# 3D printed prosthetic hand, adult right

## Who needs it
- Adults who wear a body-powered forearm prosthesis and want a light hand for daily tasks.
- The workshop that fits their arms will build and repair the hands itself, about 30 a year.

## What it must do
- **Hold without effort:** an object of up to 0.7 kg, from a thin card to a 50 mm cup, with the control cable slack. The other hand may help to place it.
- **Grasp by cable:** the fingers close round uneven objects while the other hand is free. With 100 N on the cable, the fingertips press with at least 5 N in all.
- **Carry a handle:** 110 N across the four fingers, again with the cable slack.
- **Take knocks:** briefly 25 N pushing a fingertip backward, and 30 N sideways on a fingertip or the thumb.

## What it fits
- The arm's wrist unit takes a male M12 x 1.5 stud, 12 mm long. Units are 34 to 40 mm across; they set and hold the hand's roll.
- The control cable comes through the middle of the wrist unit and ends in a male M4 thread. It gives up to 100 N and 25 mm of travel.

## Size and mass
- At most 210 mm from wrist end to straight fingertip.
- At most 100 mm wide in any state.
- At most 220 g.

## Surroundings
- Daily wear, mostly indoors, with sweat and splashes.

## Making and repair
- A small filament-printing workshop with desktop machines; no moulds or dies.
- One person assembles each hand with hand tools, and can replace any worn part the same way.

**Design reasoning**

**Three grips, and only one of them can use the cable**

The brief asks for three different holds, so I size each first.

A 0.7 kg object weighs 6.9 N. With rubber on one jaw (friction about 0.8) and bare plastic on the other (0.28), it needs 6.9 / 1.08 = 6.4 N of pinch. Wet rubber may grip no better than plastic, and then it takes 6.9 / 0.56 = 12.3 N. I aim for 15 N, held for hours with the cable slack, so a spring must do it.

I could spring the index finger shut and let the cable open it. Its pad sits 74 mm from the knuckle, so 15 N there is 1.11 N m. In a finger about 15 mm deep a line passes at most some 7.5 mm from the axis, and opening would take 148 N, more than the cable gives. A sprung thumb has room for a longer lever. A 6 mm shock cord pulling 65 N, 23 mm ahead of the pivot, gives 1.5 N m. The pad's force acts 96 mm from the pivot, so the pinch is 15.6 N. The wearer pushes the thumb open against the object or with the other hand, which takes 14 N at the tip to start and about 19 N at the end.

The handle puts 27.5 N on each finger. At 41 mm from the knuckle that is 1.1 N m, or nearly 190 N in a tendon 6 mm from the axis, and some 750 N on the cable. The cable can't carry it, so the knuckles need a lock. The cable is left with the light, adaptive grasp.

**Four fingers on one pull**

The fingers stand at 18 mm pitch: 13.6 mm barrels in 14.2 mm slots, with 3.8 mm lugs between them. Each has two segments and one tendon over both joints. If four lines were tied to one slider, the first finger to touch would stop the rest. Instead, the slider carries a balance beam, and a line slides through each end of it, serving two fingers. Each tendon then takes a quarter of the pull, 25 N.

The finger's groove is shifted by 0.45 mm, so the tendon runs 5.25 mm from the knuckle's axis but 4.35 mm from the straight middle joint's. The knuckle bends first. A 3.5 N elastic on the back straightens both. On a long finger the middle joint allows (25 x 4.35 - 3.5 x 5.5) / 49 = 1.8 N at the pad, and the knuckle about 1.5 N. The four give roughly 6 N before friction. Closing all eight joints takes about 19.4 mm of cable, and the slider has 21 mm.

**Locking the knuckles**

A pin for each finger would mean four fiddly actions. One flat bar across the back of the knuckles has four teeth, and it slides 5 mm. Set, it locks the fingers at 38°, where the index finger backs the thumb, or at 90°, as a hook. Pushed toward the thumb, it parks each 3.6 mm tooth under a lug. A knock of 25 N at the pad puts 25 x 74 / 9.2 = 200 N on a tooth, so each tooth bears with its back on the palm. Lead-ins on the knuckles let the bar draw slightly uneven fingers into line. A printed leaf clicks at both ends.

**Keeping the thumb on its target**

The thumb's pad is only 9 x 7 mm and lands on a flat on the index finger's flank. A printed bore with 0.3 mm of play over a 10.3 mm hub would let the tip wander 0.3 x 110 / 10.3 = 3.2 mm. I ream the hub to 6 mm and run it on a turned brass sleeve with 0.05 mm of play, which cuts that to 0.5 mm. An M4 screw clamps the sleeve between the palm's cheeks.

The finger has play, and the pinch keeps 15.6 x 57 / 9.2 = 97 N on its tooth for hours. It will creep, so the thumb must be able to follow it. Its belly stands 3.4 mm off the front of its seat, 34 mm from the pivot, which gives about 9.6 mm at the pad.

For the cable grasp the thumb must stay out of the way. A spring bolt in the palm's flank catches it at 41°. The cord pulls about 97 N then, or 2.0 N m, so the bolt bears about 145 N. On 22 mm² of its flank that is only 7 MPa, but it nips the bolt firmly: the wearer lifts the thumb, then presses the button.

**Printed, and where not**

Thirty hands a year suit filament printing in PLA, which is stiff; its creep matters most under the thumb's lasting load. Layers are weak when pulled apart, so the print direction follows the load where it can:

- The palm stands on its wrist, so that the hollow, the slider's channel and the lugs rise straight. The lugs are then pulled across their layers. A finger held flat puts about 200 N on its pin, but over two lug sections of 3.8 x 8.1 mm that averages only 3 MPa. The little finger's outer lug is thinner, and I estimate a peak of 18 MPa at its hole.
- Fingers print on their backs and the thumb on its flat back, with layers along their length.
- Slider, beam, bar, bolt and snap pins print solid, with their bending or pull in the plane of the layers.

Printed moving fits mostly get 0.3 mm of play. The cover is a separate 2 mm shell, because the drive has to go in through a window.

The knuckle pins are 4 mm stainless rod. A PLA rod would see 200 N in bending: even if the lugs held it right at their faces, 370 N mm over 6.3 mm³ is 59 MPa, above PLA's 45 MPa or so. The middle joints have room for a 5.6 mm pin, so those are printed and snap in.

The wrist thread can't be printed either. A 30 N side knock at the fingertip bends it with 5 N m, or 67 MPa at its undercut. I turn the stud from 7075 aluminium, with a 30 mm flange on which the wrist unit bears. It stands in a 40.6 mm socket, so the unit sinks 8 mm into the hand, and the cable comes through its 6.5 mm bore to a brass M4 insert in the slider.

Bought parts are the screws, inserts, lock nut, washers, cord, hog ring, line and elastics. The thumb's pads are cut from 2 mm NBR sheet.

**Lines, assembly and repair**

The tendons are 1 mm braided polyethylene. Each is tied round a bar in the fingertip, and its tunnel into the palm has rounded mouths. The elastics are clamped under screws in the fingertips and knotted inside the palm.

Stud and rest bar go on first. The three long fingers are set between their lugs, and their pin enters from the little finger's slot. The little finger then shuts that pin in, and a screwed cap holds its own. Slider, beam and keeper go in through the window; then the lines are strung, the lock nut dropped in and the cover screwed down. The catch, the thumb and its cord come last. The cord is set and reset at a knot in the back of the palm. New tendons mean taking off thumb and cover, which is slow but needs only hand tools.

**Against the brief**

- **0.7 kg, cable slack:** to be tested, wet and dry. With dry rubber the tip holds 15.6 x 1.08 = 16.8 N against 6.9 N. If the rubber is wet and grips no better than plastic, the tip still holds 15.6 x 0.56 = 8.7 N; with a 45 N cord it would hold only 6.0 N, and the object would slip. A dropped cup can scald, and the cord must pull at least 65 x 6.9 / 8.7 = 52 N with the thumb shut, so the workshop resets it well before it has lost a fifth of its pull.
- **Card to 50 mm cup:** met. The pad rests on the finger when shut and moves 85 mm away when open.
- **5 N by cable:** about 6 N before line friction, which may take only a sixth and has yet to be worked out; to be tested. Beyond 85° the index and middle tendons rub the cover's front edge, which must be set back there. The other hand is free once it has parked the bar and caught the thumb.
- **Cable travel:** met, 21 mm at most of the 25.
- **110 N handle:** to be tested; it assumes that the fingers share the load. If two carry it all, each tooth takes 55 x 41 / 9.2 = 245 N, more than in a knock, so bar and spurs must be worked out for that.
- **25 N backward:** to be tested. I estimate 22 MPa at the root of the knuckle's notch, against 25 MPa across the layers, and the middle joint's pin is also near its strength, so both need more section.
- **30 N sideways:** to be tested, with no margin at the middle joint's eye or the little finger's inner lug; both must grow. On the thumb it puts 30 x 110 / 10.9 = 303 N on each cheek, whose stress isn't worked out yet.
- **Wrist unit and cable:** the threads are met, M12 x 1.5 and M4. To be tested: a 40 mm unit has only 0.3 mm of room all round in the printed socket, and the slider's insert is held against the cable's 100 N by its press fit alone; it should go in from the fork's side, against a shoulder.
- **Length and width:** met, 187 mm of 210 over the stud and 89 mm of 100 with the catch out.
- **Mass:** estimated at 170 g; to be weighed.
- **Sweat and splashes:** to be tested. Pins and stud resist them, but the plain steel screws may spot and should be stainless. Daily wear isn't shown: lines, cord and the bar's leaf need a life test.
- **Repair with hand tools:** met: screws, snaps, knots, glue and one crimped ring hold the wearing parts. The stud and sleeve need a lathe, and the workshop must say whether it has one.

Two dangers remain. The thumb has no damper: let fly from fully open, with some 1.4 J from the cord, it can crack the index finger or nip the wearer's other hand, so it must be let down by hand. It needs a damper that slows it without taking from the pinch; its strength has to be worked out, and the palm must find room for it. And PLA softens near 60 °C, so the hand must not lie in a hot car, and a cup of fresh tea can be hotter still. The loaded prints need a filament such as ASA, which softens near 100 °C but is mostly weaker than PLA; its strength along and across the layers has to be tested, and the thin lugs, the knuckle's notch and the middle joint's eye and pin may have to grow further.

**A thumb that snaps, a print that softens**

The model that follows still has the undamped thumb and PLA throughout. Both hold up release: no wearer gets a hand until they are put right.

design.py (build123d, millimetres) builds the pieces and their assembly, and ends with product, the parts list, where each made piece names the folder of its shop programs. Its other words: bodies: what moves as one, the first standing still; joins: how the copies of a body hold; joints: a tree, each at 0 in the pose drawn; after: joints that move first; holds_by: the pair that keeps a setting, or hand, or load; stops: copies that meet at the end of a range; followers: pushed along until they touch; springs: their two ends; cables: drawn only; order: each copy with the way it comes from, and how far; show: about six seconds of the product at work; part_of: the larger machine; in_place: wound, tied or threaded where it sits; limbs: a latch, tab or flap that bends as part of its piece; yearly: how many are made in a year; spec: the ratings, loads, sizes and flows of such a product; tools: tool points with their payload. Part 1 of 2:

FILE: design.py
"""Printed prosthetic right hand: a rigid thumb that a shock cord holds shut, and four tendon fingers that the arm's control cable closes."""

import functools
import math
from collections import namedtuple

from build123d import *

# x runs from the knuckles to the wrist, y toward the thumb, z out of the palm; the hand lies on its back.

# ---- Fingers. A segment's origin is its rear pivot; it points along -x, palm side up.
FINGER_PITCH, KNUCKLE_Z, LITTLE_SETBACK = 18, 18, 8
CURL, FLEXION = 38, 90  # the knuckles as drawn, and the travel of each joint, from straight
PLAY, LEAD_IN = 0.3, 0.5  # beside each barrel, tongue and slider; the chamfer where one piece enters another
# First segments: length between the pins, and the tendon's bridge from and to, ahead of the knuckle.
# Then the height above the knuckle at which the tendon enters the palm, and its take-up in mm for each degree.
# The mouth lies well under the bridge of the flexed finger, so that the tendon keeps its lever up to the stop
Link = namedtuple("Link", "length bridge mouth take_up")
LONG_LINK, SHORT_LINK = Link(25, (4.5, 10.5), 2.5, 0.105), Link(21, (1.5, 8.5), -1, 0.095)
MIDDLE_TAKE_UP = 0.115  # the same for a middle joint
LINK_WIDTH, LINK_BACK, LINK_SHOULDER, LINK_CHAMFER, BRIDGE_R = 13.6, 10, 2.2, 1.2, 4
BARREL_R, KNUCKLE_RIB_R = 5.2, 6.4
KNUCKLE_STOP, LINK_HEEL = 7.5, 3  # heel and bridge both meet the palm this far behind the knuckle; the heel's height
HEEL_TIE = (4, 2.5)  # length and height of the heel where it spans the elastic's groove
# On the thumb's side the barrel has two faces for the rest bar's tooth: one stands upright at CURL, and the spur's at FLEXION
REST_NOTCH_R, SPUR_R, SPUR_Y, SPUR_PLAY = 8.9, 12.2, 2.2, 0.2
NOTCH_ROOT_R, SPUR_ROOT_R = 1.2, 3  # both faces run out in a round root
REST_LEAD_IN = 1  # on the edges of notch and spur, outside the seated tooth; by it the bar draws the four fingers into line
TONGUE_WIDTH, TONGUE_R, RIB_HEIGHT = 8, 5.4, 4.2
TONGUE_PROFILE = [(9, RIB_HEIGHT), (0.7, TONGUE_R - 0.1), (-4.2, -3.2), (0, -LINK_BACK)]  # from the ribs round the middle joint to the back
GROOVE_WIDTH, GROOVE_R, TUNNEL_Z, TUNNEL_EDGE_R, TROUGH_AT = 3.4, 4.3, (4.5, 6.1), 0.9, 4.5
GROOVE_SHIFT = 0.45  # toward the palm side at the knuckle and toward the back at the middle joint, so that the knuckle bends first
FINGER_WIDTH, FINGER_BACK, FINGER_FACE = 14.6, 8.5, 6.5
FORK_GAP = TONGUE_WIDTH + 2 * PLAY
FORK_R, FORK_DEPTH, CROSS_WALL, CROSS_WALL_TOP = 6.2, 6.4, 1.8, 6
GUSSET, GUSSET_FOOT = 1.2, 3  # in both corners between the cross wall and the cheeks
HEEL_PROFILE = [(FINGER_FACE, -FINGER_BACK), (FINGER_FACE, -4.5), (FINGER_FACE - 0.5, -4), (FINGER_FACE - 0.5, -1), (FORK_R, -0.5)]  # meets the first segment's shoulder
FORK_FLOOR = [(-FORK_DEPTH, -2), (-FORK_DEPTH - 0.6, -4), (-FORK_DEPTH - 0.6, -FINGER_WIDTH)]  # clears the tongue's back
REAR_POCKET_WIDTH, REAR_POCKET_FLOOR, POCKET_R = 8.2, 1.2, 0.9
FRONT_POCKET_WIDTH, FRONT_POCKET_FLOOR, TIE_BAR, TIE_ROOM = 7.2, 0, 4.2, 2.5
SCREW_AT, SCREW_SEAT, ELASTIC_PINCH, ELASTIC_KNOT = 16, -5.2, 0.8, 4.2
PAD_STEPS, PAD_STEP, HOLE_FLOOR = 4, 0.4, 1.5
# The index finger's flank swells to a flat anvil under the thumb's pad: distance ahead of the pivot and y, then height and half axes of each section
ANVIL_AT, ANVIL_ROWS = (30, 4.5), [(-1, 5, 1.5), (5.3, 11, 7), (7.5, 11, 7)]
# Outer segments. Rows: distance ahead of the pivot, half width, back, palm side, fullness.
# Hole and pad: distance, length and width; from ring to ring the pad changes by pad_step.
Tip = namedtuple("Tip", "rows rear_pocket front_pocket hole pad pad_step wide_to")
LONG_TIP = Tip(
    rows=[(-8, 7.3, -8.7, 7.2, 0.9), (4, 7.3, -8.7, 7.2, 0.9), (20, 7, -8.7, 7.2, 0.88), (32, 6.7, -8, 7.2, 0.86), (42, 6.4, -6, 7.4, 0.8),
          (49, 6.1, -3.6, 8.2, 0.72), (54, 5.6, -1.8, 8.4, 0.68), (57.3, 4.8, 0, 7.8, 0.66), (59, 3.6, 1.4, 6.7, 0.62), (59.7, 2, 2.8, 5.4, 0.6)],
    rear_pocket=25.3, front_pocket=(28.5, 41.8), hole=(49, 5, 3.4), pad=(51.2, 14, 8.6), pad_step=(0.8, -2.7, -1.3), wide_to=None)
LITTLE_TIP = Tip(
    rows=[(-8, 7.3, -8.7, 7.2, 0.9), (4, 7.3, -8.7, 7.2, 0.9), (15, 7.3, -8.7, 7.2, 0.88), (25, 7.2, -8, 7.2, 0.86), (34, 7, -5.8, 7.4, 0.8),
          (39.5, 6.7, -3.6, 8.2, 0.72), (43.5, 6.2, -1.8, 8.4, 0.68), (46.5, 5.3, 0, 7.8, 0.66), (48.2, 3.9, 1.4, 6.7, 0.62), (49, 2, 2.8, 5.4, 0.6)],
    rear_pocket=20.4, front_pocket=(22.8, 36), hole=(42.8, 3.8, 3.4), pad=(42.2, 10.4, 9.4), pad_step=(0.2, -2, -1.4), wide_to=27.5)
Finger = namedtuple("Finger", "name x y link tip")
FINGERS = INDEX, MIDDLE, RING, LITTLE = [
    Finger("index", 0, 1.5 * FINGER_PITCH, LONG_LINK, LONG_TIP),
    Finger("middle", 0, 0.5 * FINGER_PITCH, LONG_LINK, LONG_TIP),
    Finger("ring", 0, -0.5 * FINGER_PITCH, SHORT_LINK, LONG_TIP),
    Finger("little", LITTLE_SETBACK, -1.5 * FINGER_PITCH, SHORT_LINK, LITTLE_TIP)]

# ---- Tendons and return elastics
TENDON_D, ELASTIC_D, LINE_WAY, FAIRLEAD_R = 1, 1.5, 2.2, 1.5
EYE_D, CROSS_WALL_EYE, TAIL_WAY_Z = 2, 3, 3
MOUTH_SHIFT, ELASTIC_SHIFT, MOST_SLANT = 1, 0.6, 3  # the tendon's tunnel and the elastic's hole keep aside from the spur's pocket
ELASTIC_R = GROOVE_R + ELASTIC_D / 2

# ---- Pins
PIN_D, PIN_FLAT = 5.6, 2.2  # the printed snap pins; under load the flat bears on a flat in the fork, so that no bore wedges the split shut
PIN_BORE = PIN_D + PLAY
HEAD_WIDTH, HEAD_LENGTH, HEAD_THICK, HEAD_R = 5.8, 7.8, 1.3, 0.8
# Two flats near the pin's end leave its own round standing as barbs, and its full width along the finger, where the load lies.
# Each arm bends 0.4 to pass a rib in the last cheek, a strain of 1.1%. The flats are BARB_SPARE longer than the rib at each end,
# so that the pin latches however the two prints scatter.
NECK_FLATS, BARB_LENGTH, BARB_LAND, BARB_SPARE = 4.5, 1.1, 0.3, 0.5
SPLIT_WIDTH, SPLIT_LENGTH = 1.2, 12.8
TURNED_PIN = Rot(0, 180, 0)  # in the slider the load lies the other way
AXLE_D, AXLE_CHAMFER = 4, 0.4  # the knuckle pins are plain stainless rod
AXLE_BORE, PUSH_HOLE = AXLE_D + PLAY, 2
CAP_WIDTH, CAP_THICK, CAP_AT = 6.2, 1.3, (2.5, 11.5)  # the cap that keeps the short pin in: its round end and its screw, behind the pin

# ---- Palm. Rows: x, y from and to, z from and to, height of the widest line on each side, y of the crown, fullness.
WRIST_X, WRIST_WALL, SKIN = 98.5, 2.5, 1.8  # SKIN: the floor of a blind hole
FRONT_WALL_X, FRONT_STEP_Y = 16, -14  # beyond the step the wall is set back with the little finger
PALM_ROWS = [(-7, -34.6, 38.6, 10.5, 26, 18, 18, 8, 0.96), (8, -37.3, 39.4, 7, 29, 17, 18, 16, 0.92), (22, -36.6, 40.5, -0.5, 36.8, 16, 21, 22, 0.76),
             (40, -35.2, 42.5, -2, 43.5, 17, 28, 24, 0.69), (58, -34.3, 43, -2, 47.8, 16, 33, 28, 0.65), (80, -33.6, 42.8, -2, 42.8, 16, 33, 27, 0.68),
             (WRIST_X, -32.5, 42.4, -2, 41.5, 15, 33, 24, 0.69)]
HOLLOW_ROWS = [(FRONT_WALL_X, -32, 37, 2.4, 30.4, 16, 20, 20, 0.8), (25, -32, 38, 2.4, 35.6, 16, 22, 22, 0.76), (40, -30.4, 40, 2.4, 41, 16, 28, 24, 0.72),
               (58, -30.4, 40.5, 2.4, 45.2, 15, 33, 28, 0.67), (80, -30.4, 40.3, 2.4, 40.3, 15, 33, 27, 0.68),
               (WRIST_X - WRIST_WALL, -30, 40, 2.4, 39, 15, 33, 24, 0.69)]
THENAR_ROWS = [(36, 19.5, 34, 36, 46, 40, 40, 26, 0.7), (39.5, 17, 37.5, 35, 51, 40, 40, 26, 0.68), (46, 16.2, 39, 35, 56, 41, 40, 26, 0.56),
               (55, 17, 39.5, 35, 57, 41, 40, 26, 0.52), (65, 18.8, 39.5, 35, 52.8, 40, 40, 26, 0.52), (74, 19.8, 37.5, 34, 47.4, 39, 39, 26.5, 0.56),
               (81, 24, 33, 34, 40.5, 37, 37, 28, 0.6)]
THENAR_CORE, THENAR_CORE_Z = [(30, 44), (30, 20), (60, 20), (64, 12), (86, 12), (86, 44)], 34  # solid under the thumb
THENAR_TOP = 56.7  # a small flat blunts the crown's edge beside the thumb
WINDOW_X, WINDOW_Y, WINDOW_SILL, WINDOW_R = (30, 84), (-30, 14), 16, 3  # under the cover
# The land on which the cover lies, all round the window
LAND = [(10.5, 25), (8.5, 22), (8.5, 2), (12, -15), (18, -26), (26, -31.8), (88, -31.8), (86.8, -16), (86.8, 4), (88.8, 24.5), (82, 24.5), (75, 23), (66, 21.2),
        (56, 19.6), (40, 19), (39, 15.6), (35.5, 16), (32.5, 19), (32, 25)]
SIDE_LIP = [(32, 30.8), (40, 30.8), (66, 28.4), (84, 28.4)]  # x and z of the flat that blunts the side wall's edge under the cover
LUG_R, LITTLE_LUG_R = 5.8, 5.2  # the little finger's outer lug reaches round its pin
LUG_HEIGHT = 6.2  # above and below the pin
LITTLE_LUG_TAPER, LITTLE_LUG_Y, OUTER_LUG_TOP = [(1, -35.4), (12, -38.9)], -37.4, 24.4
LUG_RAMP = [(-1, -0.7), (10, 7)]  # from a lug's round end into the palm: x, and height beyond its own
SLOT_WIDTH = LINK_WIDTH + 2 * PLAY
LAST_LUG = (LITTLE.y + SLOT_WIDTH / 2, RING.y - SLOT_WIDTH / 2)  # its faces; both knuckle pins end in it
# The long pin goes in from the little finger's slot to a floor in the thumb-side lug, and the little finger then shuts it in
LONG_PIN_Y, SHORT_PIN_Y = (LAST_LUG[0], 37.6), (-36.7, -17.2)
CAP_SCREW = Vector(LITTLE.x + CAP_AT[1], SHORT_PIN_Y[0] - CAP_THICK, KNUCKLE_Z)

# ---- Thumb. Rows as for the palm; its back is cut flat.
THUMB_TOP = 71
# The belly rises from the pivot, so that the tip can follow the index finger by 9, through all its play, before the thumb meets its seat
BELLY_Z, BELLY_RISE, SEAT_Z = 47, 4, 46
THUMB_ROWS = [(-47, 34, 37.8, 65.3, 69.3, 67, 68, 36.3, 0.6), (-45.6, 32.2, 39.6, 62.6, 70.8, 66, 68, 36.8, 0.62), (-42.5, 30, 40.1, 59.6, 71.6, 64, 68, 36.3, 0.66),
              (-35.5, 27.2, 38.4, 55.5, 72, 62, 67, 34.5, 0.68), (-27, 24.9, 37.6, 54, 72.2, 61, 67, 33, 0.68), (-17, 23.3, 38.6, 54, 72.2, 60, 66, 33, 0.66),
              (-3, 23.5, 40.4, 55, 71.2, 60, 65, 34.5, 0.56), (6, 24.6, 42.8, 55.5, 72.5, 60, 66, 35.5, 0.62), (14, 26, 42.7, 55.5, 74, 60, 69, 36.5, 0.7),
              (22, 26.8, 42, 54.5, 74.5, 60, 68, 36, 0.74), (27, 25.8, 41.6, 51.5, 75, 63, 67, 34, 0.92), (38, 25.8, 41.3, 42.5, 75, 62, 64, 31, 0.95),
              (60, 25.8, 40.2, 40, 74, 62, 60, 29, 0.95), (70, 26.4, 40, 40, 69, 58, 56, 31, 0.95), (83, 29.6, 39.8, 40, 62, 52, 52, 34, 0.95)]
SHOULDER_X, TAIL_X, TAIL_END = 60, 81.2, 1  # the back slopes from the shoulder to the tail
PIVOT_X, PIVOT_Z, OPENING, SWING_ROOM = 70, 44, 45, 0.6
HUB_R, HUB_Y, CHEEK_R, CHEEK_Y, TAIL_STOP = 7.5, (25.7, 36), 6.6, 41, 2  # the tail lands TAIL_STOP below the pivot
FORK_Y = (HUB_Y[0] - PLAY, HUB_Y[1] + PLAY)
HUB_BORE, HUB_FIT = 6, 0.05  # reamed H7, and its running play, which keeps the tip within 0.5 of its place
SLEEVE_D, SLEEVE_BORE, SLEEVE_LENGTH, SLEEVE_CHAMFER = HUB_BORE - HUB_FIT, 4.1, FORK_Y[1] - FORK_Y[0], 0.3
PIVOT_D, PIVOT_CLEARANCE, PIVOT_HEAD, PIVOT_LENGTH, NUT_Y, NUT_FLATS = 4, 4.3, 8.96, 25, 21.8, 7  # ISO 10642 and ISO 10511 M4
NUT_SLOT, NUT_PLAY = 5.2, 0.1  # the lock nut drops into a slot, which the cover closes
CORD_D, CORD_X, CORD_Y, CORD_BORE = 6, 47, 32, 7  # the cord crosses from palm to thumb at CORD_X
KNOT_Z, KNOT_D, KNOT_TAIL, CORD_GRIP_Z, COLUMN_D, CORD_FLARE = 18, 13, 3, 52, 18, 1.5  # the cord's knot bears on a shoulder at KNOT_Z
CORD_BEND = [(CORD_X, CORD_Y, CORD_GRIP_Z), (48.5, CORD_Y, 58.4), (52.6, 32.2, 63.2), (58.6, 33.4, 64.9)]
SLOT_AT, SLOT_SIZE, SLOT_SKEW, SLOT_FLOOR = (47.5, 30.9), (18, 9, 4), 9, 62
# The hog ring is crimped to 40% of the cord's section, ahead of a tail with a melted bead. It bears on two jaws, between which the cord is nipped.
RING_AT, RING_SLOPE, RING_WIRE, RING_BORE, RING_ROOM = (69, 34.6, 61.8), 25, 1.6, 3.8, 8
JAW_GAP, JAW_LENGTH, CORD_TAPER, CORD_TAIL, BEAD_D = 4, 2.5, 1.5, 4.5, 7
CORD_SCREW, CORD_SCREW_TILT = (65, 29.6, 66.2), 10
CORD_SCREW_D, CORD_SCREW_LENGTH, CORD_PILOT, CORD_HEAD_ROOM = 4.2, 16, 3.3, 9
# Rubber pads on two flats of the thumb's underside: length and width, and where their middles lie
PAD_THICK, PAD_SQUEEZE, PAD_R = 2, 0.1, 3
GRIP_PAD, GRIP_PAD_AT, GRIP_PAD_SKEW = (52, 10), (-6, 32, 57), 3.5
TIP_PAD, TIP_PAD_AT = (9, 7), (57, 34)  # along the index finger from its knuckle, and y

# ---- Thumb catch. A bolt in the palm's flank; when the thumb is pushed fully open, it springs behind a step in the hub's tongue and holds it at HOLD.
# The cord's pull nips it there, so it lets go only when the thumb is lifted and its button pressed. The rest of the tongue keeps it in the palm
HOLD, OVERTRAVEL, CATCH_TILT, CATCH_TRAVEL = 41, 7, 34, 4  # OVERTRAVEL: the tongue's room beyond shut; the bolt lies CATCH_TILT ahead of straight below the pivot
HUB_TONGUE_R, HUB_TONGUE_Y, SEAT_END_X = 16, 29, 59
CATCH_WIDTH, CATCH_R, CATCH_Y, BUTTON_R = 7, (10.5, 19), (18.6, 44), 1.5  # CATCH_R: its top and bottom from the pivot
CATCH_SPARE = 0.6  # the button goes in by so much more than the tongue needs to pass
CATCH_HOUSING = [(55, 37), (55, 27.8), (62.8, 22.6), (67.3, 22.6), (73.5, 31.5), (73.5, 37)]  # x and z; the whippletree passes under it
SPRING_D, SPRING_WIRE, SPRING_COILS, SPRING_FREE, SPRING_FITTED, SPRING_ROOM = 4.5, 0.4, 7, 12.5, 5.5, 4.9
SPRING_AT = Vector(CATCH_WIDTH / 2, CATCH_Y[0] - CATCH_SPARE, -sum(CATCH_R) / 2)
CATCH_PLACE = Location((PIVOT_X, 0, PIVOT_Z), (0, CATCH_TILT, 0))

# ---- Cover: heights of its outer face over a grid, with a soft fold aslant across the palm and one at the heel, and its outline in plan.
COVER_THICK = 2
RIM_WIDTH, RIM_HEIGHT = 1.8, 0.3
COVER_Y = [-43, -37, -31, -24, -14, 0, 14, 27, 40]
COVER_Z = {0: [21.5, 25.3, 27.9, 29.5, 31, 31.8, 32, 32, 31],
           16: [22.7, 27.2, 30.9, 33.6, 36.3, 37.8, 37.8, 37.2, 35.4],
           32: [19.5, 27.2, 33.6, 38.6, 42.4, 44.2, 44.6, 44, 41.4],
           48: [17, 25.5, 32.8, 38.4, 43.3, 48.2, 50, 49.8, 47],
           60: [16.1, 24.8, 32.1, 37.7, 42.5, 48, 51.4, 51.7, 49.6],
           70: [16.2, 24.7, 32, 37.8, 42.7, 47.7, 50.8, 51.2, 49.8],
           80: [17, 24.7, 31.5, 36.9, 41.9, 46.8, 49.6, 49.7, 48.6],
           96: [17.4, 25, 31.4, 36, 40.2, 43.8, 46, 46.6, 46.2]}
COVER_EDGES = [
    [(10, 38), (6.4, 30), (4.9, 23), (4.8, 12), (5.9, 1.5), (7.3, -7), (9.4, -16), (12.6, -22.9), (15.5, -27.9), (17.6, -31.5)],
    [(17.6, -31.5), (16.6, -33.8), (15, -36.2), (14.7, -38.6), (16.5, -40.8), (20.1, -41.2), (23, -39.6), (25.3, -37.2), (28, -36.3), (34, -36.3), (43, -35.2),
     (53, -32.8), (63, -32), (70, -32.3), (76, -34.2), (82, -35.4), (88, -36.2), (91.7, -37.3), (93.6, -36.6)],
    [(93.6, -36.6), (92.8, -33), (90.4, -27.5), (88, -18), (87.2, -8), (87.6, 2), (88.7, 13), (90.3, 23.6), (92.1, 31.6)],
    [(92.1, 31.6), (91.5, 33.5), (89.5, 33.9), (88, 32.2), (86.6, 29.6), (82, 26.8), (75.7, 24.2), (66, 21), (56, 18.3), (46.6, 16.6), (40, 16.4), (36, 17.4), (34.4, 20)],
    [(34.4, 20), (33.8, 27), (33.4, 35), (30.5, 39)],
    [(30.5, 39), (20, 38.8), (10, 38)]]
COVER_HOLES = [(86, 22.6, 5), (87, -33, 4.5), (18.6, -38.2, 3.6)]  # x, y, diameter
COVER_SLOT = (19.2, 29.6, 8.5, 4.5, 1.5)  # x, y, length, width, corner
COVER_HORN = (90, 32, 6)  # the narrow corner behind the thumb, which is all rim
LUG_XS, LUG_SIZE, LUG_ROUND, LUG_FOOT_Z, LUG_SCREW_Z, SIDE_WALL = (39, 76.5), (8, 7), 1.8, 16.7, 20.5, 1.8
WRIST_LUG, WRIST_LUG_WALL = (7, 35), 3.3  # y and z of the screw that holds the cover's wrist end, and the wall under its head
TAB_SCREW, TAB_SEAT, TAB_BOSS_Z, BOSS_D = (28.5, 33), 40, 35.6, 7

# ---- Wrist. The hand carries the male stud of artificial hands, M12 x 1.5, which screws into the arm's wrist unit; that unit sets and holds the roll.
# The stud stands in a socket that takes units of 34 to 40 across, and the control cable comes through its bore
AXIS_Z, SOCKET_D, SOCKET_X, SOCKET_GAP, SOCKET_WALL = 18, 40.6, 87.5, 28, 2  # SOCKET_GAP: its opening in the back of the hand
STUD_D, STUD_PITCH, STUD_LENGTH, STUD_BORE, STUD_CHAMFER, RELIEF_D, RELIEF_WIDTH = 12, 1.5, 12, 6.5, 1, 9.8, 2.3
FLANGE_D, FLANGE_THICK, SPIGOT_D, SPIGOT_LENGTH, EDGE_BREAK = 30, 3, 10, 2, 0.3
FLANGE_PCD, FLANGE_SCREW_D, FLANGE_SCREW_LENGTH, FLANGE_HOLE, FLANGE_SINK = 21, 3, 8, 3.2, 6.72  # four screws ISO 10642 M3 clock the flange
FLANGE_INSERT_D, FLANGE_INSERT_LENGTH = 4, 5
FLANGE_SCREWS = list(PolarLocations(FLANGE_PCD / 2, 4, 45, rotate=False))
WEB_X, CABLE_WAY, WRIST_ROOF_Z = 81, 7, (27, 34)  # the inner face of the boss that takes the inserts, its hole, and the solid band on each side of the socket
STUD_PLACE = Plane((SOCKET_X, 0, AXIS_Z), x_dir=(0, 1, 0), z_dir=(1, 0, 0)).location

# ---- Finger drive. The cable's M4 end draws a slider; a whippletree on it shares the pull among the four tendons
TREE_X, PULL = 43, (-5, 16)  # the whippletree's pin as drawn, and the slider's travel from there
TREE_ARM, TREE_R, TREE_EYE_R, TREE_TILT = 14, 5.4, 3, 30
SLIDER_WIDTH, SLIDER_LENGTH, SLIDER_FOOT, RAIL_LAP = 12, 20, 3, 1.5  # its length is from the pin to the rear
INSERT_D, INSERT_LENGTH, CABLE_THREAD = 5, 8, 4
BED_Z, BED_WIDTH = AXIS_Z - 11, 17
KEEPER_X, KEEPER_WIDTH, KEEPER_THICK, KEEPER_SCREW_X, KEEPER_SCREW_Y = 38, 26, 3, 54, 9.6
KEEPER_SCREWS = [(KEEPER_SCREW_X, side * KEEPER_SCREW_Y) for side in (1, -1)]
KEEPER_STOP_X = TREE_X + SLIDER_LENGTH + PULL[1]

# ---- Rest bar. It lies across the back of the knuckles, and its teeth lock them: at CURL, where the fingers bear the thumb and the work,
# or at FLEXION, where they carry a handle with the cable slack. Pushed toward the thumb, it parks its teeth under the lugs, and the fingers run free
BAR_SEAT_Z, BAR_THICK, BAR_PLAY, BAR_REAR, BAR_ENDS, BAR_TRAVEL, BAR_CORNER = 7, 3, 0.2, 28, (-35, 33.5), 5, 2
BAR_Z = BAR_SEAT_Z - BAR_THICK - BAR_PLAY
TOOTH_WIDTH, TOOTH_LENGTH, TOOTH_TOP, SILL = 3.6, 11, KNUCKLE_Z - REST_NOTCH_R - PLAY, 2.5  # SILL: the palm's wall round the bar's recess
TOOTH_BACK = 1.5  # a tooth's rear rises by so much, and bears straight on the palm
TOOTH_RAKE = 6  # its front falls back from the top, so that notch and spur bear near their roots when the finger has taken up its play
POSTS, POST_D, POST_Z = [(22.2, FINGER_PITCH), (22.2, -FINGER_PITCH)], 5.8, BAR_Z - BAR_PLAY
LEAF_ROOT, LEAF_LENGTH, LEAF_THICK, LEAF_SLIT, DETENT, DETENT_RAMP = 7, 17, 2, 1.2, 0.8, 35  # the detent's leaf, which clicks into two notches
WASHER = (3.2, 9, 0.8)  # ISO 7093

# ---- Pan-head tapping screws No. 4 (ST2.9), of 5/16, 3/8 and 1/2 inch
SCREW_D, SCREW_PILOT, SCREW_CLEARANCE, SCREW_HEAD_ROOM = 2.9, 2.3, 3.3, 6.2
SHORT_SCREW, MIDDLE_SCREW, LONG_SCREW = 8, 9.5, 13
RUN_IN, FAR = 6, 200  # a recess in a curved skin starts RUN_IN above its seat; FAR is beyond any piece


# ---------------------------------------------------------------- helpers

def across(y=0):
    """A sketch plane for side views (x, z); it is extruded toward -y."""
    return Plane.XZ.offset(-y)


def block(x, y, z):
    """A box between two values on each axis."""
    return Solid.make_box(abs(x[1] - x[0]), abs(y[1] - y[0]), abs(z[1] - z[0]), Plane((min(x), min(y), min(z))))


def rod(start, end, d):
    way = Vector(end) - Vector(start)
    return Solid.make_cylinder(d / 2, way.length, Plane(start, z_dir=way))


def mouth(at, into, d, size=LEAD_IN):
    """The lead-in chamfer of a hole of diameter d."""
    return Solid.make_cone(d / 2 + size, d / 2, size, Plane(at, z_dir=into))


def fairlead(start, end):
    """A tendon's tunnel, rounded at both mouths."""
    length, r, wide = (end - start).length, LINE_WAY / 2, LINE_WAY / 2 + FAIRLEAD_R
    with BuildPart() as tunnel:
        with BuildSketch(Plane.XZ):
            with Locations((0, -FAIRLEAD_R)):
                Rectangle(wide, length + 2 * FAIRLEAD_R, align=Align.MIN)
            with Locations((r, 0)):
                RectangleRounded(2 * wide, length, FAIRLEAD_R, align=Align.MIN, mode=Mode.SUBTRACT)
        revolve(axis=Axis.Z)
    return Plane(start, z_dir=end - start) * tunnel.part


def evened(rows, count):
    """Sections at even steps, on curves that pass through the given ones and never overshoot them."""
    steps = [math.hypot(b[0] - a[0], max(abs(v - u) for u, v in zip(a[1:5], b[1:5]))) for a, b in zip(rows, rows[1:])]
    rates = [[(v - u) / h for u, v in zip(a, b)] for a, b, h in zip(rows, rows[1:], steps)]
    slopes = [rates[0], *([2 * p * q / (p + q) if p * q > 0 else 0 for p, q in zip(a, b)] for a, b in zip(rates, rates[1:])), rates[-1]]
    for i in range(count):
        s, k = i * sum(steps) / (count - 1), 0
        while k < len(steps) - 1 and s > steps[k]:
            s, k = s - steps[k], k + 1
        t, h = s / steps[k], steps[k]
        yield [(1 + 2 * t) * (1 - t) ** 2 * a + t * (1 - t) ** 2 * h * p + t * t * (3 - 2 * t) * b + t * t * (t - 1) * h * q
               for a, b, p, q in zip(rows[k], rows[k + 1], slopes[k], slopes[k + 1])]


def section(x, y0, y1, z0, z1, mid0, mid1, crown, full):
    """An outline across x of four rounded quadrants; a fullness of 0.55 gives an ellipse, 1 nearly a rectangle."""
    keel, edges = (y0 + y1) / 2, []
    for y, mid, pole_y, pole_z, way in ((y1, mid1, crown, z1, 1), (y0, mid0, crown, z1, -1), (y0, mid0, keel, z0, 1), (y1, mid1, keel, z0, -1)):
        handles = [(x, y, mid), (x, y, mid + full * (pole_z - mid)), (x, pole_y + full * (y - pole_y), pole_z), (x, pole_y, pole_z)]
        edges.append(Edge.make_bezier(*handles[::way]))
    return Wire(edges)


def lofted(rows, count=12):
    """A smooth body along x through rows of sections."""
    return Solid.make_loft([section(*row) for row in evened(rows, count)])


def pin_seat():
    """The way of a snap pin through a fork: the bore with its flat, the head's oblong recess, and two ribs for the barbs."""
    half = FINGER_WIDTH / 2
    with BuildPart() as seat:
        add(rod((0, half, 0), (0, -half - PLAY, 0), PIN_BORE))
        split(bisect_by=Plane.YZ.offset(PIN_FLAT + PLAY / 2), keep=Keep.BOTTOM)
        with BuildSketch(across(half - HEAD_THICK)):
            RectangleRounded(HEAD_WIDTH + PLAY, HEAD_LENGTH + PLAY, HEAD_R)
        extrude(amount=-RUN_IN)
        for side in (1, -1):
            add(block((-FAR, FAR), (BARB_LENGTH + BARB_SPARE - half, -FORK_GAP / 2), (side * (NECK_FLATS + PLAY) / 2, side * FAR)), mode=Mode.SUBTRACT)
    return seat.part


def swung(x, z, angle):
    """A point given from the thumb's pivot, turned toward shut by angle."""
    a = math.radians(angle)
    return PIVOT_X + x * math.cos(a) - z * math.sin(a), PIVOT_Z + x * math.sin(a) + z * math.cos(a)


def belly_z(x):
    return BELLY_Z + (PIVOT_X - x) * math.tan(math.radians(BELLY_RISE))


def catch_way(room, y):
    """The thumb catch's section with room all round, between two values of y."""
    return CATCH_PLACE * block((-room, CATCH_WIDTH + room), y, (room - CATCH_R[0], -room - CATCH_R[1]))


def tendon_way(k):
    """Finger k's tendon in the palm: the two mouths of its tunnel, and the side of its eye in the whippletree, at which the tunnel aims."""
    finger = FINGERS[k]
    front = Vector(finger.x + KNUCKLE_STOP, finger.y - MOUTH_SHIFT, KNUCKLE_Z + finger.link.mouth)
    eye_y = math.copysign(TREE_ARM, finger.y)
    eye = Vector(TREE_X, eye_y + math.copysign(TREE_EYE_R, finger.y - eye_y), AXIS_Z)
    aim = Vector(eye.X, min(eye.Y, front.Y + MOST_SLANT), eye.Z)
    return front, front + (aim - front) * ((finger.x + FRONT_WALL_X - front.X) / (eye.X - front.X)), eye


def detent(y, play=0):
    """The outline of the rest bar's detent nose, which points toward the wrist."""
    high = DETENT + PLAY + play
    half = high / math.tan(math.radians(DETENT_RAMP))
    return [(BAR_REAR, y - half), (BAR_REAR + high, y), (BAR_REAR, y + half)]


# ---------------------------------------------------------------- fingers

def link(length, bridge):
    """First segment: a barrel with a heel and a spur, a grooved tongue, and a bridge over the tendon."""
    shoulder = length - FINGER_FACE
    notch, spur = Rot(0, 0, CURL) * Pos(0, -REST_NOTCH_R), Rot(0, 0, -math.degrees(SPUR_PLAY / REST_NOTCH_R))
    root = (math.sqrt((KNUCKLE_RIB_R + SPUR_ROOT_R) ** 2 - SPUR_ROOT_R ** 2), SPUR_ROOT_R)
    with BuildPart() as part:
        with BuildSketch(across()):
            Circle(BARREL_R)
            Polygon((-shoulder, -LINK_BACK), (KNUCKLE_STOP, -LINK_BACK), (KNUCKLE_STOP, LINK_HEEL - LINK_BACK), (0, LINK_SHOULDER), (-shoulder, LINK_SHOULDER), align=None)
        extrude(amount=LINK_WIDTH / 2, both=True)
        chamfer(part.faces().sort_by(Axis.Z)[0].edges().filter_by(Axis.X), LINK_CHAMFER)
        chamfer(part.faces().sort_by(Axis.X)[-1].edges().filter_by(Axis.Z), LEAD_IN)
        with BuildSketch(across()):
            Circle(KNUCKLE_RIB_R)
            Polygon((0, -LINK_BACK), (0, RIB_HEIGHT), *[(x - length, z) for x, z in TONGUE_PROFILE], align=None)
        extrude(amount=TONGUE_WIDTH / 2, both=True)
        nose = rod((-length, -TONGUE_WIDTH / 2, 0), (-length, TONGUE_WIDTH / 2, 0), 2 * TONGUE_R)
        add(nose.chamfer(LEAD_IN, None, nose.edges().filter_by(GeomType.CIRCLE)))
        # The spur, and the notch beside it that takes the rest bar's tooth at CURL
        with BuildSketch(across(LINK_WIDTH / 2)):
            Circle(SPUR_R)
            with Locations(spur):
                Rectangle(FAR, LINK_BACK - LINK_CHAMFER, align=(Align.MIN, Align.MAX), mode=Mode.INTERSECT)
                Polygon((0, 0), (root[0], 0), root, align=None)
                with Locations(root):
                    Circle(SPUR_ROOT_R, mode=Mode.SUBTRACT)
        extrude(amount=LINK_WIDTH / 2 - SPUR_Y)
        with BuildSketch(across(GROOVE_WIDTH / 2)):
            with Locations(notch):
                Rectangle(FAR, FAR, align=(Align.MIN, Align.MAX))
                Circle(NOTCH_ROOT_R, align=(Align.MIN, Align.CENTER))
        extrude(amount=-LINK_WIDTH, mode=Mode.SUBTRACT)
        # The lead-ins for the tooth, at CURL and at FLEXION
        for corner in (notch, spur * Rot(0, 0, FLEXION) * Pos(0, -REST_NOTCH_R)):
            with BuildSketch(across(LINK_WIDTH / 2 - REST_LEAD_IN)):
                with Locations(corner):
                    Rectangle(SPUR_R, SPUR_R, align=(Align.MIN, Align.MAX))
            extrude(amount=-2 * REST_LEAD_IN, taper=-45, mode=Mode.SUBTRACT)
        # One groove runs right round: the tendon lies in it on the palm side, the elastic on the back.
        with BuildSketch(across()):
            Rectangle(FAR, FAR)
            SlotCenterPoint((-length / 2, 0), (0, GROOVE_SHIFT), 2 * GROOVE_R, mode=Mode.SUBTRACT)
            Polygon((TROUGH_AT - length, 0), (-bridge[1], 0), (-bridge[1], TONGUE_R), (TROUGH_AT - length, TONGUE_R), align=None)
            with Locations((KNUCKLE_STOP, -LINK_BACK)):
                Rectangle(*HEEL_TIE, align=(Align.MAX, Align.MIN), mode=Mode.SUBTRACT)
        extrude(amount=GROOVE_WIDTH / 2, both=True, mode=Mode.SUBTRACT)
        with BuildSketch(Plane.YZ.offset(-bridge[1])) as arch:
            Rectangle(LINK_WIDTH, KNUCKLE_STOP, align=(Align.CENTER, Align.MIN))
            fillet(arch.vertices().group_by(Axis.Y)[-1], BRIDGE_R)
        extrude(amount=bridge[1] - bridge[0])
        # The tendon's tunnel under the bridge, whose roof has rounded edges
        with BuildSketch(across()):
            with Locations((-bridge[1], TUNNEL_Z[0])):
                Rectangle(bridge[1] - bridge[0], KNUCKLE_STOP, align=Align.MIN)
            with Locations((-bridge[1], TUNNEL_Z[1])):
                RectangleRounded(bridge[1] - bridge[0], KNUCKLE_STOP, TUNNEL_EDGE_R, align=Align.MIN, mode=Mode.SUBTRACT)
        extrude(amount=LINE_WAY / 2, both=True, mode=Mode.SUBTRACT)
        for x, width, bore in ((0, LINK_WIDTH, AXLE_BORE), (-length, TONGUE_WIDTH, PIN_BORE)):
            add(rod((x, -LINK_WIDTH, 0), (x, LINK_WIDTH, 0), bore), mode=Mode.SUBTRACT)
            add([mouth((x, side * width / 2, 0), (0, -side, 0), bore) for side in (1, -1)], mode=Mode.SUBTRACT)
    return part.part


def make_long_link():
    return link(LONG_LINK.length, LONG_LINK.bridge)


def make_short_link():
    return link(SHORT_LINK.length, SHORT_LINK.bridge)


def fingertip(rows, rear_pocket, front_pocket, hole, pad, pad_step, wide_to, anvil=False):
    """Outer segment: a fork, two pockets with the tendon's tie bar between them, and a pad that rises in rings."""
    wall = FORK_DEPTH + CROSS_WALL
    with BuildPart() as part:
        add(lofted([(-s, -w, w, z0, z1, (z0 + z1) / 2, (z0 + z1) / 2, 0, full) for s, w, z0, z1, full in rows], 28))
        if anvil:
            for z, *axes in ANVIL_ROWS:
                with BuildSketch(Plane.XY.offset(z)):
                    with Locations((-ANVIL_AT[0], ANVIL_AT[1])):
                        Ellipse(*axes)
            loft(ruled=True)
        # Side profile: flat palm face and back, a round fork, and the heel that stops the joint when straight
        with BuildSketch(across(FINGER_WIDTH)):
            with BuildLine():
                Polyline((0, FINGER_FACE), (-FAR, FINGER_FACE), (-FAR, -FINGER_BACK), *HEEL_PROFILE, (FORK_R, FINGER_FACE - FORK_R))
                RadiusArc((FORK_R, FINGER_FACE - FORK_R), (0, FINGER_FACE), -FORK_R)
            make_face()
        extrude(amount=2 * FINGER_WIDTH, dir=(0, -1, 0), mode=Mode.INTERSECT)
        for k in range(PAD_STEPS):
            ahead, length, width = (size + k * step for size, step in zip(pad, pad_step))
            with BuildSketch(Plane.XY.offset(FINGER_FACE + k * PAD_STEP)):
                with Locations((-ahead, 0)):
                    Ellipse(length / 2, width / 2)
            extrude(amount=PAD_STEP)
        with BuildSketch(across()):
            Polygon((FAR, -FAR), (FAR, FAR), (-wall - 1, FAR), (-wall - 1, CROSS_WALL_TOP), (-FORK_DEPTH, CROSS_WALL_TOP), *FORK_FLOOR, align=None)
        extrude(amount=FORK_GAP / 2, both=True, mode=Mode.SUBTRACT)
        with BuildSketch(Plane.XY.offset(GUSSET_FOOT)):
            Polygon((-FORK_DEPTH, FORK_GAP / 2), (-FORK_DEPTH, FORK_GAP / 2 - GUSSET), (GUSSET - FORK_DEPTH, FORK_GAP / 2), align=None)
            mirror(about=Plane.XZ)
        extrude(amount=CROSS_WALL_TOP - GUSSET_FOOT, dir=(0, 0, 1))
        with BuildSketch(Plane.XY.offset(REAR_POCKET_FLOOR)):
            with Locations((-wall, 0)):
                RectangleRounded(rear_pocket - wall, REAR_POCKET_WIDTH, POCKET_R, align=(Align.MAX, Align.CENTER))
        extrude(amount=FINGER_WIDTH, mode=Mode.SUBTRACT)
        with BuildSketch(Plane.XY.offset(FRONT_POCKET_FLOOR)):
            with Locations((-front_pocket[0], 0)):
                RectangleRounded(front_pocket[1] - front_pocket[0], FRONT_POCKET_WIDTH, POCKET_R, align=(Align.MAX, Align.CENTER))
                if wide_to:
                    RectangleRounded(wide_to - front_pocket[0], FORK_GAP, 1.5, align=(Align.MAX, Align.CENTER))
        extrude(amount=FINGER_WIDTH, mode=Mode.SUBTRACT)
        # The tendon's way through the cross wall and under the tie bar
        add(rod((-FORK_DEPTH + 1, 0, CROSS_WALL_EYE), (-wall - 1, 0, CROSS_WALL_EYE), EYE_D), mode=Mode.SUBTRACT)
        add(block((-front_pocket[0] - 1, TIE_ROOM - rear_pocket), (-LINE_WAY / 2, LINE_WAY / 2), (FRONT_POCKET_FLOOR, FINGER_FACE - TIE_BAR)), mode=Mode.SUBTRACT)
        # The hole in the pad opens into the front pocket and takes the tendon's tail
        with BuildSketch(Plane.XY.offset(HOLE_FLOOR)):
            with Locations((-hole[0], 0)):
                Ellipse(hole[1] / 2, hole[2] / 2)
        extrude(amount=FINGER_WIDTH, mode=Mode.SUBTRACT)
        add(rod((-front_pocket[1] + 1, 0, TAIL_WAY_Z), (-hole[0], 0, TAIL_WAY_Z), LINE_WAY), mode=Mode.SUBTRACT)
        # The elastic lies in a groove on the back, passes round the screw, pinched under half its head, and ends in a knot
        pinch, knot = SCREW_SEAT + ELASTIC_PINCH, -SCREW_AT - SCREW_HEAD_ROOM
        head_room = rod((-SCREW_AT, 0, pinch), (-SCREW_AT, 0, -FAR), SCREW_HEAD_ROOM)
        add(head_room - block((-FAR, FAR), (-FAR, -EYE_D / 2), (SCREW_SEAT, FAR)), mode=Mode.SUBTRACT)
        add(rod((-SCREW_AT, 0, SCREW_SEAT - 1), (-SCREW_AT, 0, FINGER_FACE), SCREW_PILOT), mode=Mode.SUBTRACT)
        add(block((knot, 0), (-EYE_D / 2, EYE_D / 2), (-FAR, pinch)), mode=Mode.SUBTRACT)
        add(rod((knot, 0, pinch), (knot, 0, -FAR), ELASTIC_KNOT), mode=Mode.SUBTRACT)
        add(pin_seat(), mode=Mode.SUBTRACT)
    return part.part


def make_fingertip():
    return fingertip(*LONG_TIP)


def make_index_fingertip():
    return fingertip(*LONG_TIP, anvil=True)


def make_little_fingertip():
    return fingertip(*LITTLE_TIP)


def make_finger_pin():
    """From the face of its oblong head along -y, split, to two barbs; the flat at +x lies on the print bed."""
    catch, neck = BARB_LENGTH - FINGER_WIDTH, BARB_SPARE - (FINGER_WIDTH + FORK_GAP) / 2
    with BuildPart() as part:
        with BuildSketch():
            Polygon((0, 0), (0, -FINGER_WIDTH), (NECK_FLATS / 2, -FINGER_WIDTH), (PIN_D / 2, catch - BARB_LAND), (PIN_D / 2, 0), align=None)
        revolve(axis=Axis.Y)
        with BuildSketch(Plane.YZ):
            Polygon((catch, NECK_FLATS / 2), (neck, NECK_FLATS / 2), (neck + NECK_FLATS / 2, NECK_FLATS), (catch, NECK_FLATS), align=None)
            mirror(about=Plane.XZ)
        extrude(amount=PIN_D, both=True, mode=Mode.SUBTRACT)
        with BuildSketch(across()):
            RectangleRounded(HEAD_WIDTH, HEAD_LENGTH, HEAD_R)
        extrude(amount=HEAD_THICK)
        split(bisect_by=Plane.YZ.offset(PIN_FLAT), keep=Keep.BOTTOM)
        with BuildSketch(Plane.YZ):
            with Locations((-FINGER_WIDTH, 0)):
                SlotOverall(2 * SPLIT_LENGTH, SPLIT_WIDTH)
        extrude(amount=PIN_D, both=True, mode=Mode.SUBTRACT)
    return part.part


def knuckle_pin(start, end):
    """A length of rod along z, chamfered at both ends."""
    with BuildPart() as part:
        Cylinder(AXLE_D / 2, end - start, align=(Align.CENTER, Align.CENTER, Align.MIN))
        chamfer(part.edges().filter_by(GeomType.CIRCLE), AXLE_CHAMFER)
    return part.part


def make_long_knuckle_pin():
    return knuckle_pin(*LONG_PIN_Y)


def make_short_knuckle_pin():
    return knuckle_pin(*SHORT_PIN_Y)


def make_pin_cap():
    """A small plate that laps the short pin's end; its origin is its screw."""
    with BuildPart() as part:
        with BuildSketch():
            SlotCenterPoint(((CAP_AT[0] - CAP_AT[1]) / 2, 0), (0, 0), CAP_WIDTH)
            Circle(SCREW_CLEARANCE / 2, mode=Mode.SUBTRACT)
        extrude(amount=-CAP_THICK)
    return part.part


# ---------------------------------------------------------------- palm and cover

def palm_hollow():
    """The room for the finger drive. What it leaves standing: the cord's column, the thumb's core, the catch's housing, the bosses, the slider's bed and the wrist's socket"""
    with BuildPart() as hollow:
        add(lofted(HOLLOW_ROWS))
        with BuildSketch():
            SlotCenterPoint((CORD_X, CORD_Y + RUN_IN), (CORD_X, CORD_Y), COLUMN_D)
        extrude(amount=KNOT_Z + RUN_IN, mode=Mode.SUBTRACT)
        with BuildSketch():
            SlotCenterPoint((CORD_X, CORD_Y + RUN_IN), (CORD_X, CORD_Y), CORD_BORE + 2 * SILL)
        extrude(amount=FAR, mode=Mode.SUBTRACT)
        with BuildSketch(Plane.XY.offset(TAB_SEAT - LONG_SCREW - SILL)):
            with Locations(Vector(TAB_SCREW) + (BOSS_D / 2, -BOSS_D / 2)):
                RectangleRounded(3 * BOSS_D, 2 * BOSS_D, SILL, align=(Align.MAX, Align.MIN))
        extrude(amount=FAR, mode=Mode.SUBTRACT)
        with BuildSketch(Plane.XY.offset(THENAR_CORE_Z)):
            Polygon(*THENAR_CORE, align=None)
        extrude(amount=FAR, dir=(0, 0, 1), mode=Mode.SUBTRACT)
        with BuildSketch():
            Rectangle(FAR, BED_WIDTH)
            SlotCenterPoint((KEEPER_SCREW_X, 0), KEEPER_SCREWS[0], BOSS_D)
        extrude(amount=BED_Z, mode=Mode.SUBTRACT)
        with BuildSketch(across(SPRING_AT.Y - SKIN)):
            Polygon(*CATCH_HOUSING, align=None)
        extrude(amount=FAR, dir=(0, 1, 0), mode=Mode.SUBTRACT)
        with BuildSketch(Plane.YZ.offset(WINDOW_X[1])):
            with Locations((0, AXIS_Z)):
                Circle(SOCKET_D / 2 + SOCKET_WALL)
                Rectangle(SOCKET_D + 2 * SOCKET_WALL, FAR, align=(Align.CENTER, Align.MIN))
                Rectangle(SOCKET_D, FAR, align=(Align.CENTER, Align.MAX))
            for side, z in zip((Align.MAX, Align.MIN), WRIST_ROOF_Z):
                with Locations((0, z)):
                    Rectangle(FAR, FAR, align=(side, Align.MIN))
        extrude(amount=FAR, mode=Mode.SUBTRACT)
        add(block((0, LITTLE.x + FRONT_WALL_X), (-FAR, FRONT_STEP_Y), (0, FAR)), mode=Mode.SUBTRACT)
        with BuildSketch():
            for x, y in POSTS:
                SlotCenterPoint((x - RUN_IN, y), (x, y), BOSS_D)
        extrude(amount=POST_Z + MIDDLE_SCREW + SKIN, mode=Mode.SUBTRACT)
        add(block((0, BAR_REAR + PLAY + SILL), (-FAR, FAR), (0, BAR_SEAT_Z + SILL)), mode=Mode.SUBTRACT)
    return hollow.part


def cover_land():
    """A plateau that rises to the cover's underside"""
    with BuildPart() as land:
        with BuildSketch(Plane.XY.offset(KNUCKLE_Z)):
            Polygon(*LAND, align=None)
        extrude(amount=THUMB_TOP, dir=(0, 0, 1))
        thicken(cover_surface().moved(Pos(0, 0, RIM_HEIGHT)), amount=COVER_THICK + RIM_HEIGHT, normal_override=(0, 0, -1), mode=Mode.SUBTRACT)
    return land.solids().sort_by(Axis.Z)[0]

def make_palm():
    """A hollow body with the knuckle lugs, the thumb's seat, the slider's bed and the wrist's socket."""
    hollow, land = palm_hollow(), cover_land()
    with BuildPart() as part:
        add(lofted(PALM_ROWS))
        add(lofted(THENAR_ROWS))
        add(land)
        split(bisect_by=Plane.XY, keep=Keep.TOP)
        split(bisect_by=Plane.XY.offset(THENAR_TOP), keep=Keep.BOTTOM)
        add(hollow, mode=Mode.SUBTRACT)
        with BuildSketch(Plane.XY.offset(WINDOW_SILL)) as window:
            with Locations((WINDOW_X[0], WINDOW_Y[0])):
                Rectangle(WINDOW_X[1] - WINDOW_X[0], WINDOW_Y[1] - WINDOW_Y[0], align=Align.MIN)
            fillet(window.vertices(), WINDOW_R)
        extrude(amount=FAR, mode=Mode.SUBTRACT)
        with BuildSketch(across(WINDOW_Y[0] + WINDOW_R)):
            Polygon(*SIDE_LIP, (SIDE_LIP[-1][0], FAR), (SIDE_LIP[0][0], FAR), align=None)
        extrude(amount=FAR, mode=Mode.SUBTRACT)

        # The thumb's seat, the stop for its tail, the fork for its hub and tongue, and the way of its catch
        with BuildSketch(across(FORK_Y[0])):
            Polygon((WINDOW_X[0], SEAT_Z), (PIVOT_X, SEAT_Z), (PIVOT_X, PIVOT_Z - TAIL_STOP), (WRIST_X, PIVOT_Z - TAIL_STOP), (WRIST_X, FAR), (WINDOW_X[0], FAR), align=None)
        extrude(amount=FAR, dir=(0, 1, 0), mode=Mode.SUBTRACT)
        with BuildSketch(across(CHEEK_Y)):
            with Locations((PIVOT_X, PIVOT_Z)):
                Circle(CHEEK_R)
                Rectangle(2 * CHEEK_R, CHEEK_R + 2, align=(Align.CENTER, Align.MAX))
        extrude(amount=CHEEK_Y - FORK_Y[1])
        add(rod((PIVOT_X, FORK_Y[0], PIVOT_Z), (PIVOT_X, FORK_Y[1], PIVOT_Z), 2 * (HUB_R + SWING_ROOM)), mode=Mode.SUBTRACT)
        with BuildSketch(across(FORK_Y[1])):
            with Locations((PIVOT_X, PIVOT_Z)):
                Circle(HUB_TONGUE_R + SWING_ROOM)
            for angle, side in ((OVERTRAVEL, 1), (-OPENING, -1)):
                with Locations(Location((PIVOT_X, PIVOT_Z), angle) * Pos(side * (HUB_R + SWING_ROOM + PLAY + FAR / 2), 0)):
                    Rectangle(FAR, FAR, mode=Mode.SUBTRACT)
        extrude(amount=FORK_Y[1] - HUB_TONGUE_Y + PLAY, mode=Mode.SUBTRACT)
        add(block((SEAT_END_X, PIVOT_X), (HUB_TONGUE_Y - PLAY, FORK_Y[1]), (PIVOT_Z, FAR)), mode=Mode.SUBTRACT)
        add(catch_way(PLAY, (SPRING_AT.Y, FAR)), mode=Mode.SUBTRACT)
        with Locations(Plane((PIVOT_X, CHEEK_Y, PIVOT_Z), z_dir=(0, 1, 0))):
            CounterSinkHole(PIVOT_CLEARANCE / 2, PIVOT_HEAD / 2, CHEEK_Y - WINDOW_Y[1] + 1, 90)
        add(rod((PIVOT_X, CHEEK_Y, PIVOT_Z), (PIVOT_X, FAR, PIVOT_Z), PIVOT_HEAD), mode=Mode.SUBTRACT)
        with BuildSketch(across(NUT_Y)):
            with Locations((PIVOT_X, PIVOT_Z)):
                RegularPolygon(NUT_FLATS / 2 + NUT_PLAY, 6, major_radius=False, rotation=90)
                Rectangle(NUT_FLATS + 2 * NUT_PLAY, FAR, align=(Align.CENTER, Align.MIN))
        extrude(amount=NUT_SLOT, mode=Mode.SUBTRACT)
        add(rod((CORD_X, CORD_Y, 0), (CORD_X, CORD_Y, FAR), CORD_BORE), mode=Mode.SUBTRACT)
        with Locations((CORD_X, CORD_Y, SEAT_Z)):
            Cone(CORD_BORE / 2 - 0.5, CORD_BORE / 2 + CORD_FLARE, 2 * CORD_FLARE, align=(Align.CENTER, Align.CENTER, Align.MAX), mode=Mode.SUBTRACT)
        with BuildSketch(Plane.XY.offset(KNOT_Z)):  # the knot's niche, open to the back and the side
            SlotCenterPoint((CORD_X, CORD_Y + KNOT_D), (CORD_X, CORD_Y), KNOT_D + 2 * PLAY)
        extrude(amount=-FAR, mode=Mode.SUBTRACT)

        # Knuckle lugs, finger slots and pin bores
        with BuildSketch(across(LITTLE.y)):
            SlotCenterPoint((LITTLE.x, KNUCKLE_Z), (CAP_SCREW.X - LUG_HEIGHT, KNUCKLE_Z), 2 * (LUG_HEIGHT - PLAY))
        extrude(amount=LITTLE.y - LITTLE_LUG_Y)
        for x, y, radius in ((0, FAR, LUG_R), (LITTLE.x, LITTLE.y, LITTLE_LUG_R)):
            with BuildSketch(across(y)):
                with Locations((x, KNUCKLE_Z)):
                    Rectangle(FAR, FAR, align=(Align.MAX, Align.CENTER))
                    for side in (1, -1):
                        Polygon(*[(u, side * (LUG_HEIGHT + v)) for u, v in LUG_RAMP[::side]], (0, side * FAR / 2), align=None)
                    Ellipse(radius, LUG_HEIGHT, mode=Mode.SUBTRACT)
            extrude(amount=2 * FAR, dir=(0, -1, 0), mode=Mode.SUBTRACT)
        with BuildSketch():
            Polygon(*LITTLE_LUG_TAPER, (LITTLE_LUG_TAPER[0][0], -FAR), align=None)
        extrude(amount=FAR, dir=(0, 0, 1), mode=Mode.SUBTRACT)
        for _, x, y, *_ in (INDEX, LITTLE):
            add(block((-FAR, x + KNUCKLE_STOP), (y, math.copysign(FAR, y)), (OUTER_LUG_TOP, FAR)), mode=Mode.SUBTRACT)
        for _, x, y, *_ in FINGERS:
            add(block((-FAR, x + KNUCKLE_STOP), (y - SLOT_WIDTH / 2, y + SLOT_WIDTH / 2), (-1, FAR)), mode=Mode.SUBTRACT)
            with BuildSketch(across(y + SLOT_WIDTH / 2)):  # the spur's pocket
                with Locations((x, KNUCKLE_Z)):
                    Circle(SPUR_R + PLAY)
                with Locations((x, KNUCKLE_Z + SWING_ROOM)):
                    Rectangle(FAR, FAR, align=(Align.CENTER, Align.MIN), mode=Mode.SUBTRACT)
            extrude(amount=SLOT_WIDTH / 2 - SPUR_Y + PLAY, mode=Mode.SUBTRACT)
        for x, (start, end) in ((0, LONG_PIN_Y), (LITTLE.x, SHORT_PIN_Y)):
            add(rod((x, start - RUN_IN, KNUCKLE_Z), (x, end, KNUCKLE_Z), AXLE_BORE), mode=Mode.SUBTRACT)
        entries = [(0, LAST_LUG[0]), *[(finger.x, finger.y + SLOT_WIDTH / 2) for finger in FINGERS]]
        add([mouth((x, y, KNUCKLE_Z), (0, 1, 0), AXLE_BORE, PLAY) for x, y in entries], mode=Mode.SUBTRACT)
        add(rod((0, 0, KNUCKLE_Z), (0, FAR, KNUCKLE_Z), PUSH_HOLE), mode=Mode.SUBTRACT)  # a wire pushes the long pin out
        with BuildSketch(across(SHORT_PIN_Y[0])):
            SlotCenterPoint((LITTLE.x + sum(CAP_AT) / 2, KNUCKLE_Z), (CAP_SCREW.X, KNUCKLE_Z), CAP_WIDTH + PLAY)
            with Locations((LITTLE.x + KNUCKLE_STOP - LEAD_IN, KNUCKLE_Z)):
                Rectangle(FAR, FAR, align=(Align.MIN, Align.CENTER))
        extrude(amount=RUN_IN, mode=Mode.SUBTRACT)
        add(rod(CAP_SCREW, CAP_SCREW + (0, SHORT_SCREW + LEAD_IN, 0), SCREW_PILOT), mode=Mode.SUBTRACT)

        # For each finger: the tendon's tunnel, and the elastic's hole, behind which it is knotted
        add([fairlead(*tendon_way(k)[:2]) for k in range(len(FINGERS))], mode=Mode.SUBTRACT)
        add([Pos(x, y - ELASTIC_SHIFT, KNUCKLE_Z - ELASTIC_R) * rod((0, 0, 0), (FRONT_WALL_X + 1, 0, 0), LINE_WAY) for _, x, y, *_ in FINGERS], mode=Mode.SUBTRACT)

        # The rest bar's recess with the detent's notches, the way of its teeth under the lugs, and its two posts
        with BuildSketch():
            with Locations((BAR_REAR + PLAY, 0)):
                Rectangle(FAR, FAR, align=(Align.MAX, Align.CENTER))
            for shift in (0, BAR_TRAVEL):
                Polygon(*detent(LEAF_ROOT - LEAF_LENGTH + shift, NUT_PLAY), align=None)
        extrude(amount=BAR_SEAT_Z, mode=Mode.SUBTRACT)
        for _, x, y, *_ in FINGERS:
            parked = FAR if y == INDEX.y else y + (FINGER_PITCH + TOOTH_WIDTH) / 2 + PLAY
            add(block((-FAR, x + TOOTH_LENGTH), (y + SPUR_Y - PLAY, parked), (0, TOOTH_TOP + TOOTH_BACK + PLAY)), mode=Mode.SUBTRACT)
        for x, y in POSTS:
            add(rod((x, y, POST_Z), (x, y, BAR_SEAT_Z), POST_D))
            add(rod((x, y, POST_Z), (x, y, POST_Z + MIDDLE_SCREW), SCREW_PILOT), mode=Mode.SUBTRACT)

        # The slider's channel, whose front end stops it, and the keeper's screw holes
        half = SLIDER_WIDTH / 2 + PLAY
        add(block((TREE_X + PULL[0] - SLIDER_WIDTH / 2, KEEPER_STOP_X + PLAY), (-half, half), (BED_Z - SLIDER_FOOT - 2 * PLAY, BED_Z + 1)), mode=Mode.SUBTRACT)
        for x, y in KEEPER_SCREWS:
            add(rod((x, y, BED_Z), (x, y, BED_Z + KEEPER_THICK - SHORT_SCREW - LEAD_IN), SCREW_PILOT), mode=Mode.SUBTRACT)

        # The wrist's socket, and the boss behind it with the stud's pilot hole, the cable's funnel and the inserts' holes
        with BuildSketch(Plane.YZ.offset(WEB_X)):
            with Locations((0, AXIS_Z)):
                Circle(FLANGE_D / 2)
            Rectangle(FAR, WRIST_LUG[1] + LUG_FOOT_Z - LUG_SCREW_Z - LEAD_IN, align=(Align.CENTER, Align.MIN), mode=Mode.INTERSECT)
        extrude(amount=SOCKET_X - WEB_X)
        with BuildSketch(Plane.YZ.offset(SOCKET_X)):
            with Locations((0, AXIS_Z)):
                Circle(SOCKET_D / 2)
                Rectangle(SOCKET_GAP, FAR, align=(Align.CENTER, Align.MAX))
        extrude(amount=FAR, mode=Mode.SUBTRACT)
        with Locations(STUD_PLACE):
            CounterBoreHole(CABLE_WAY / 2, (SPIGOT_D + PLAY) / 2, SPIGOT_LENGTH + PLAY, SOCKET_X - WEB_X)
            with Locations(*FLANGE_SCREWS):
                Hole(FLANGE_INSERT_D / 2, SOCKET_X - WEB_X)
        add(mouth((SOCKET_X - SPIGOT_LENGTH - PLAY, 0, AXIS_Z), (-1, 0, 0), CABLE_WAY, 2 * LEAD_IN), mode=Mode.SUBTRACT)

        # The cover's screws: one through the wrist, two through the side wall, one down into a boss
        with Locations(Plane((WRIST_X, *WRIST_LUG), z_dir=(1, 0, 0))):
            CounterBoreHole(SCREW_CLEARANCE / 2, SCREW_HEAD_ROOM / 2, WRIST_X - WINDOW_X[1] - WRIST_LUG_WALL, WRIST_X - WINDOW_X[1] + 1)
        for x in LUG_XS:
            with Locations(Plane((x, WINDOW_Y[0] - SIDE_WALL - RUN_IN, LUG_SCREW_Z), z_dir=(0, -1, 0))):
                CounterBoreHole(SCREW_CLEARANCE / 2, SCREW_HEAD_ROOM / 2, RUN_IN, RUN_IN + SIDE_WALL + 1)
        with BuildSketch(Plane.XY.offset(TAB_BOSS_Z)):
            SlotCenterPoint(Vector(TAB_SCREW) + (-RUN_IN, RUN_IN), TAB_SCREW, BOSS_D + 2 * PLAY)
        extrude(amount=FAR, mode=Mode.SUBTRACT)
        add(rod((*TAB_SCREW, TAB_BOSS_Z), (*TAB_SCREW, TAB_SEAT - LONG_SCREW - 1), SCREW_PILOT), mode=Mode.SUBTRACT)
    return part.part


@functools.cache
def cover_surface():
    """The cover's outer face: a smooth sheet through the grid of heights."""
    return Face.make_surface_from_array_of_points([[Vector(x, y, z) for y, z in zip(COVER_Y, row)] for x, row in COVER_Z.items()], tol=0.05)


def cover_patch(plan):
    """The part of the cover's outer face that lies over an outline in plan."""
    return (cover_surface() & Solid.extrude(plan, (0, 0, FAR))).faces()[0]
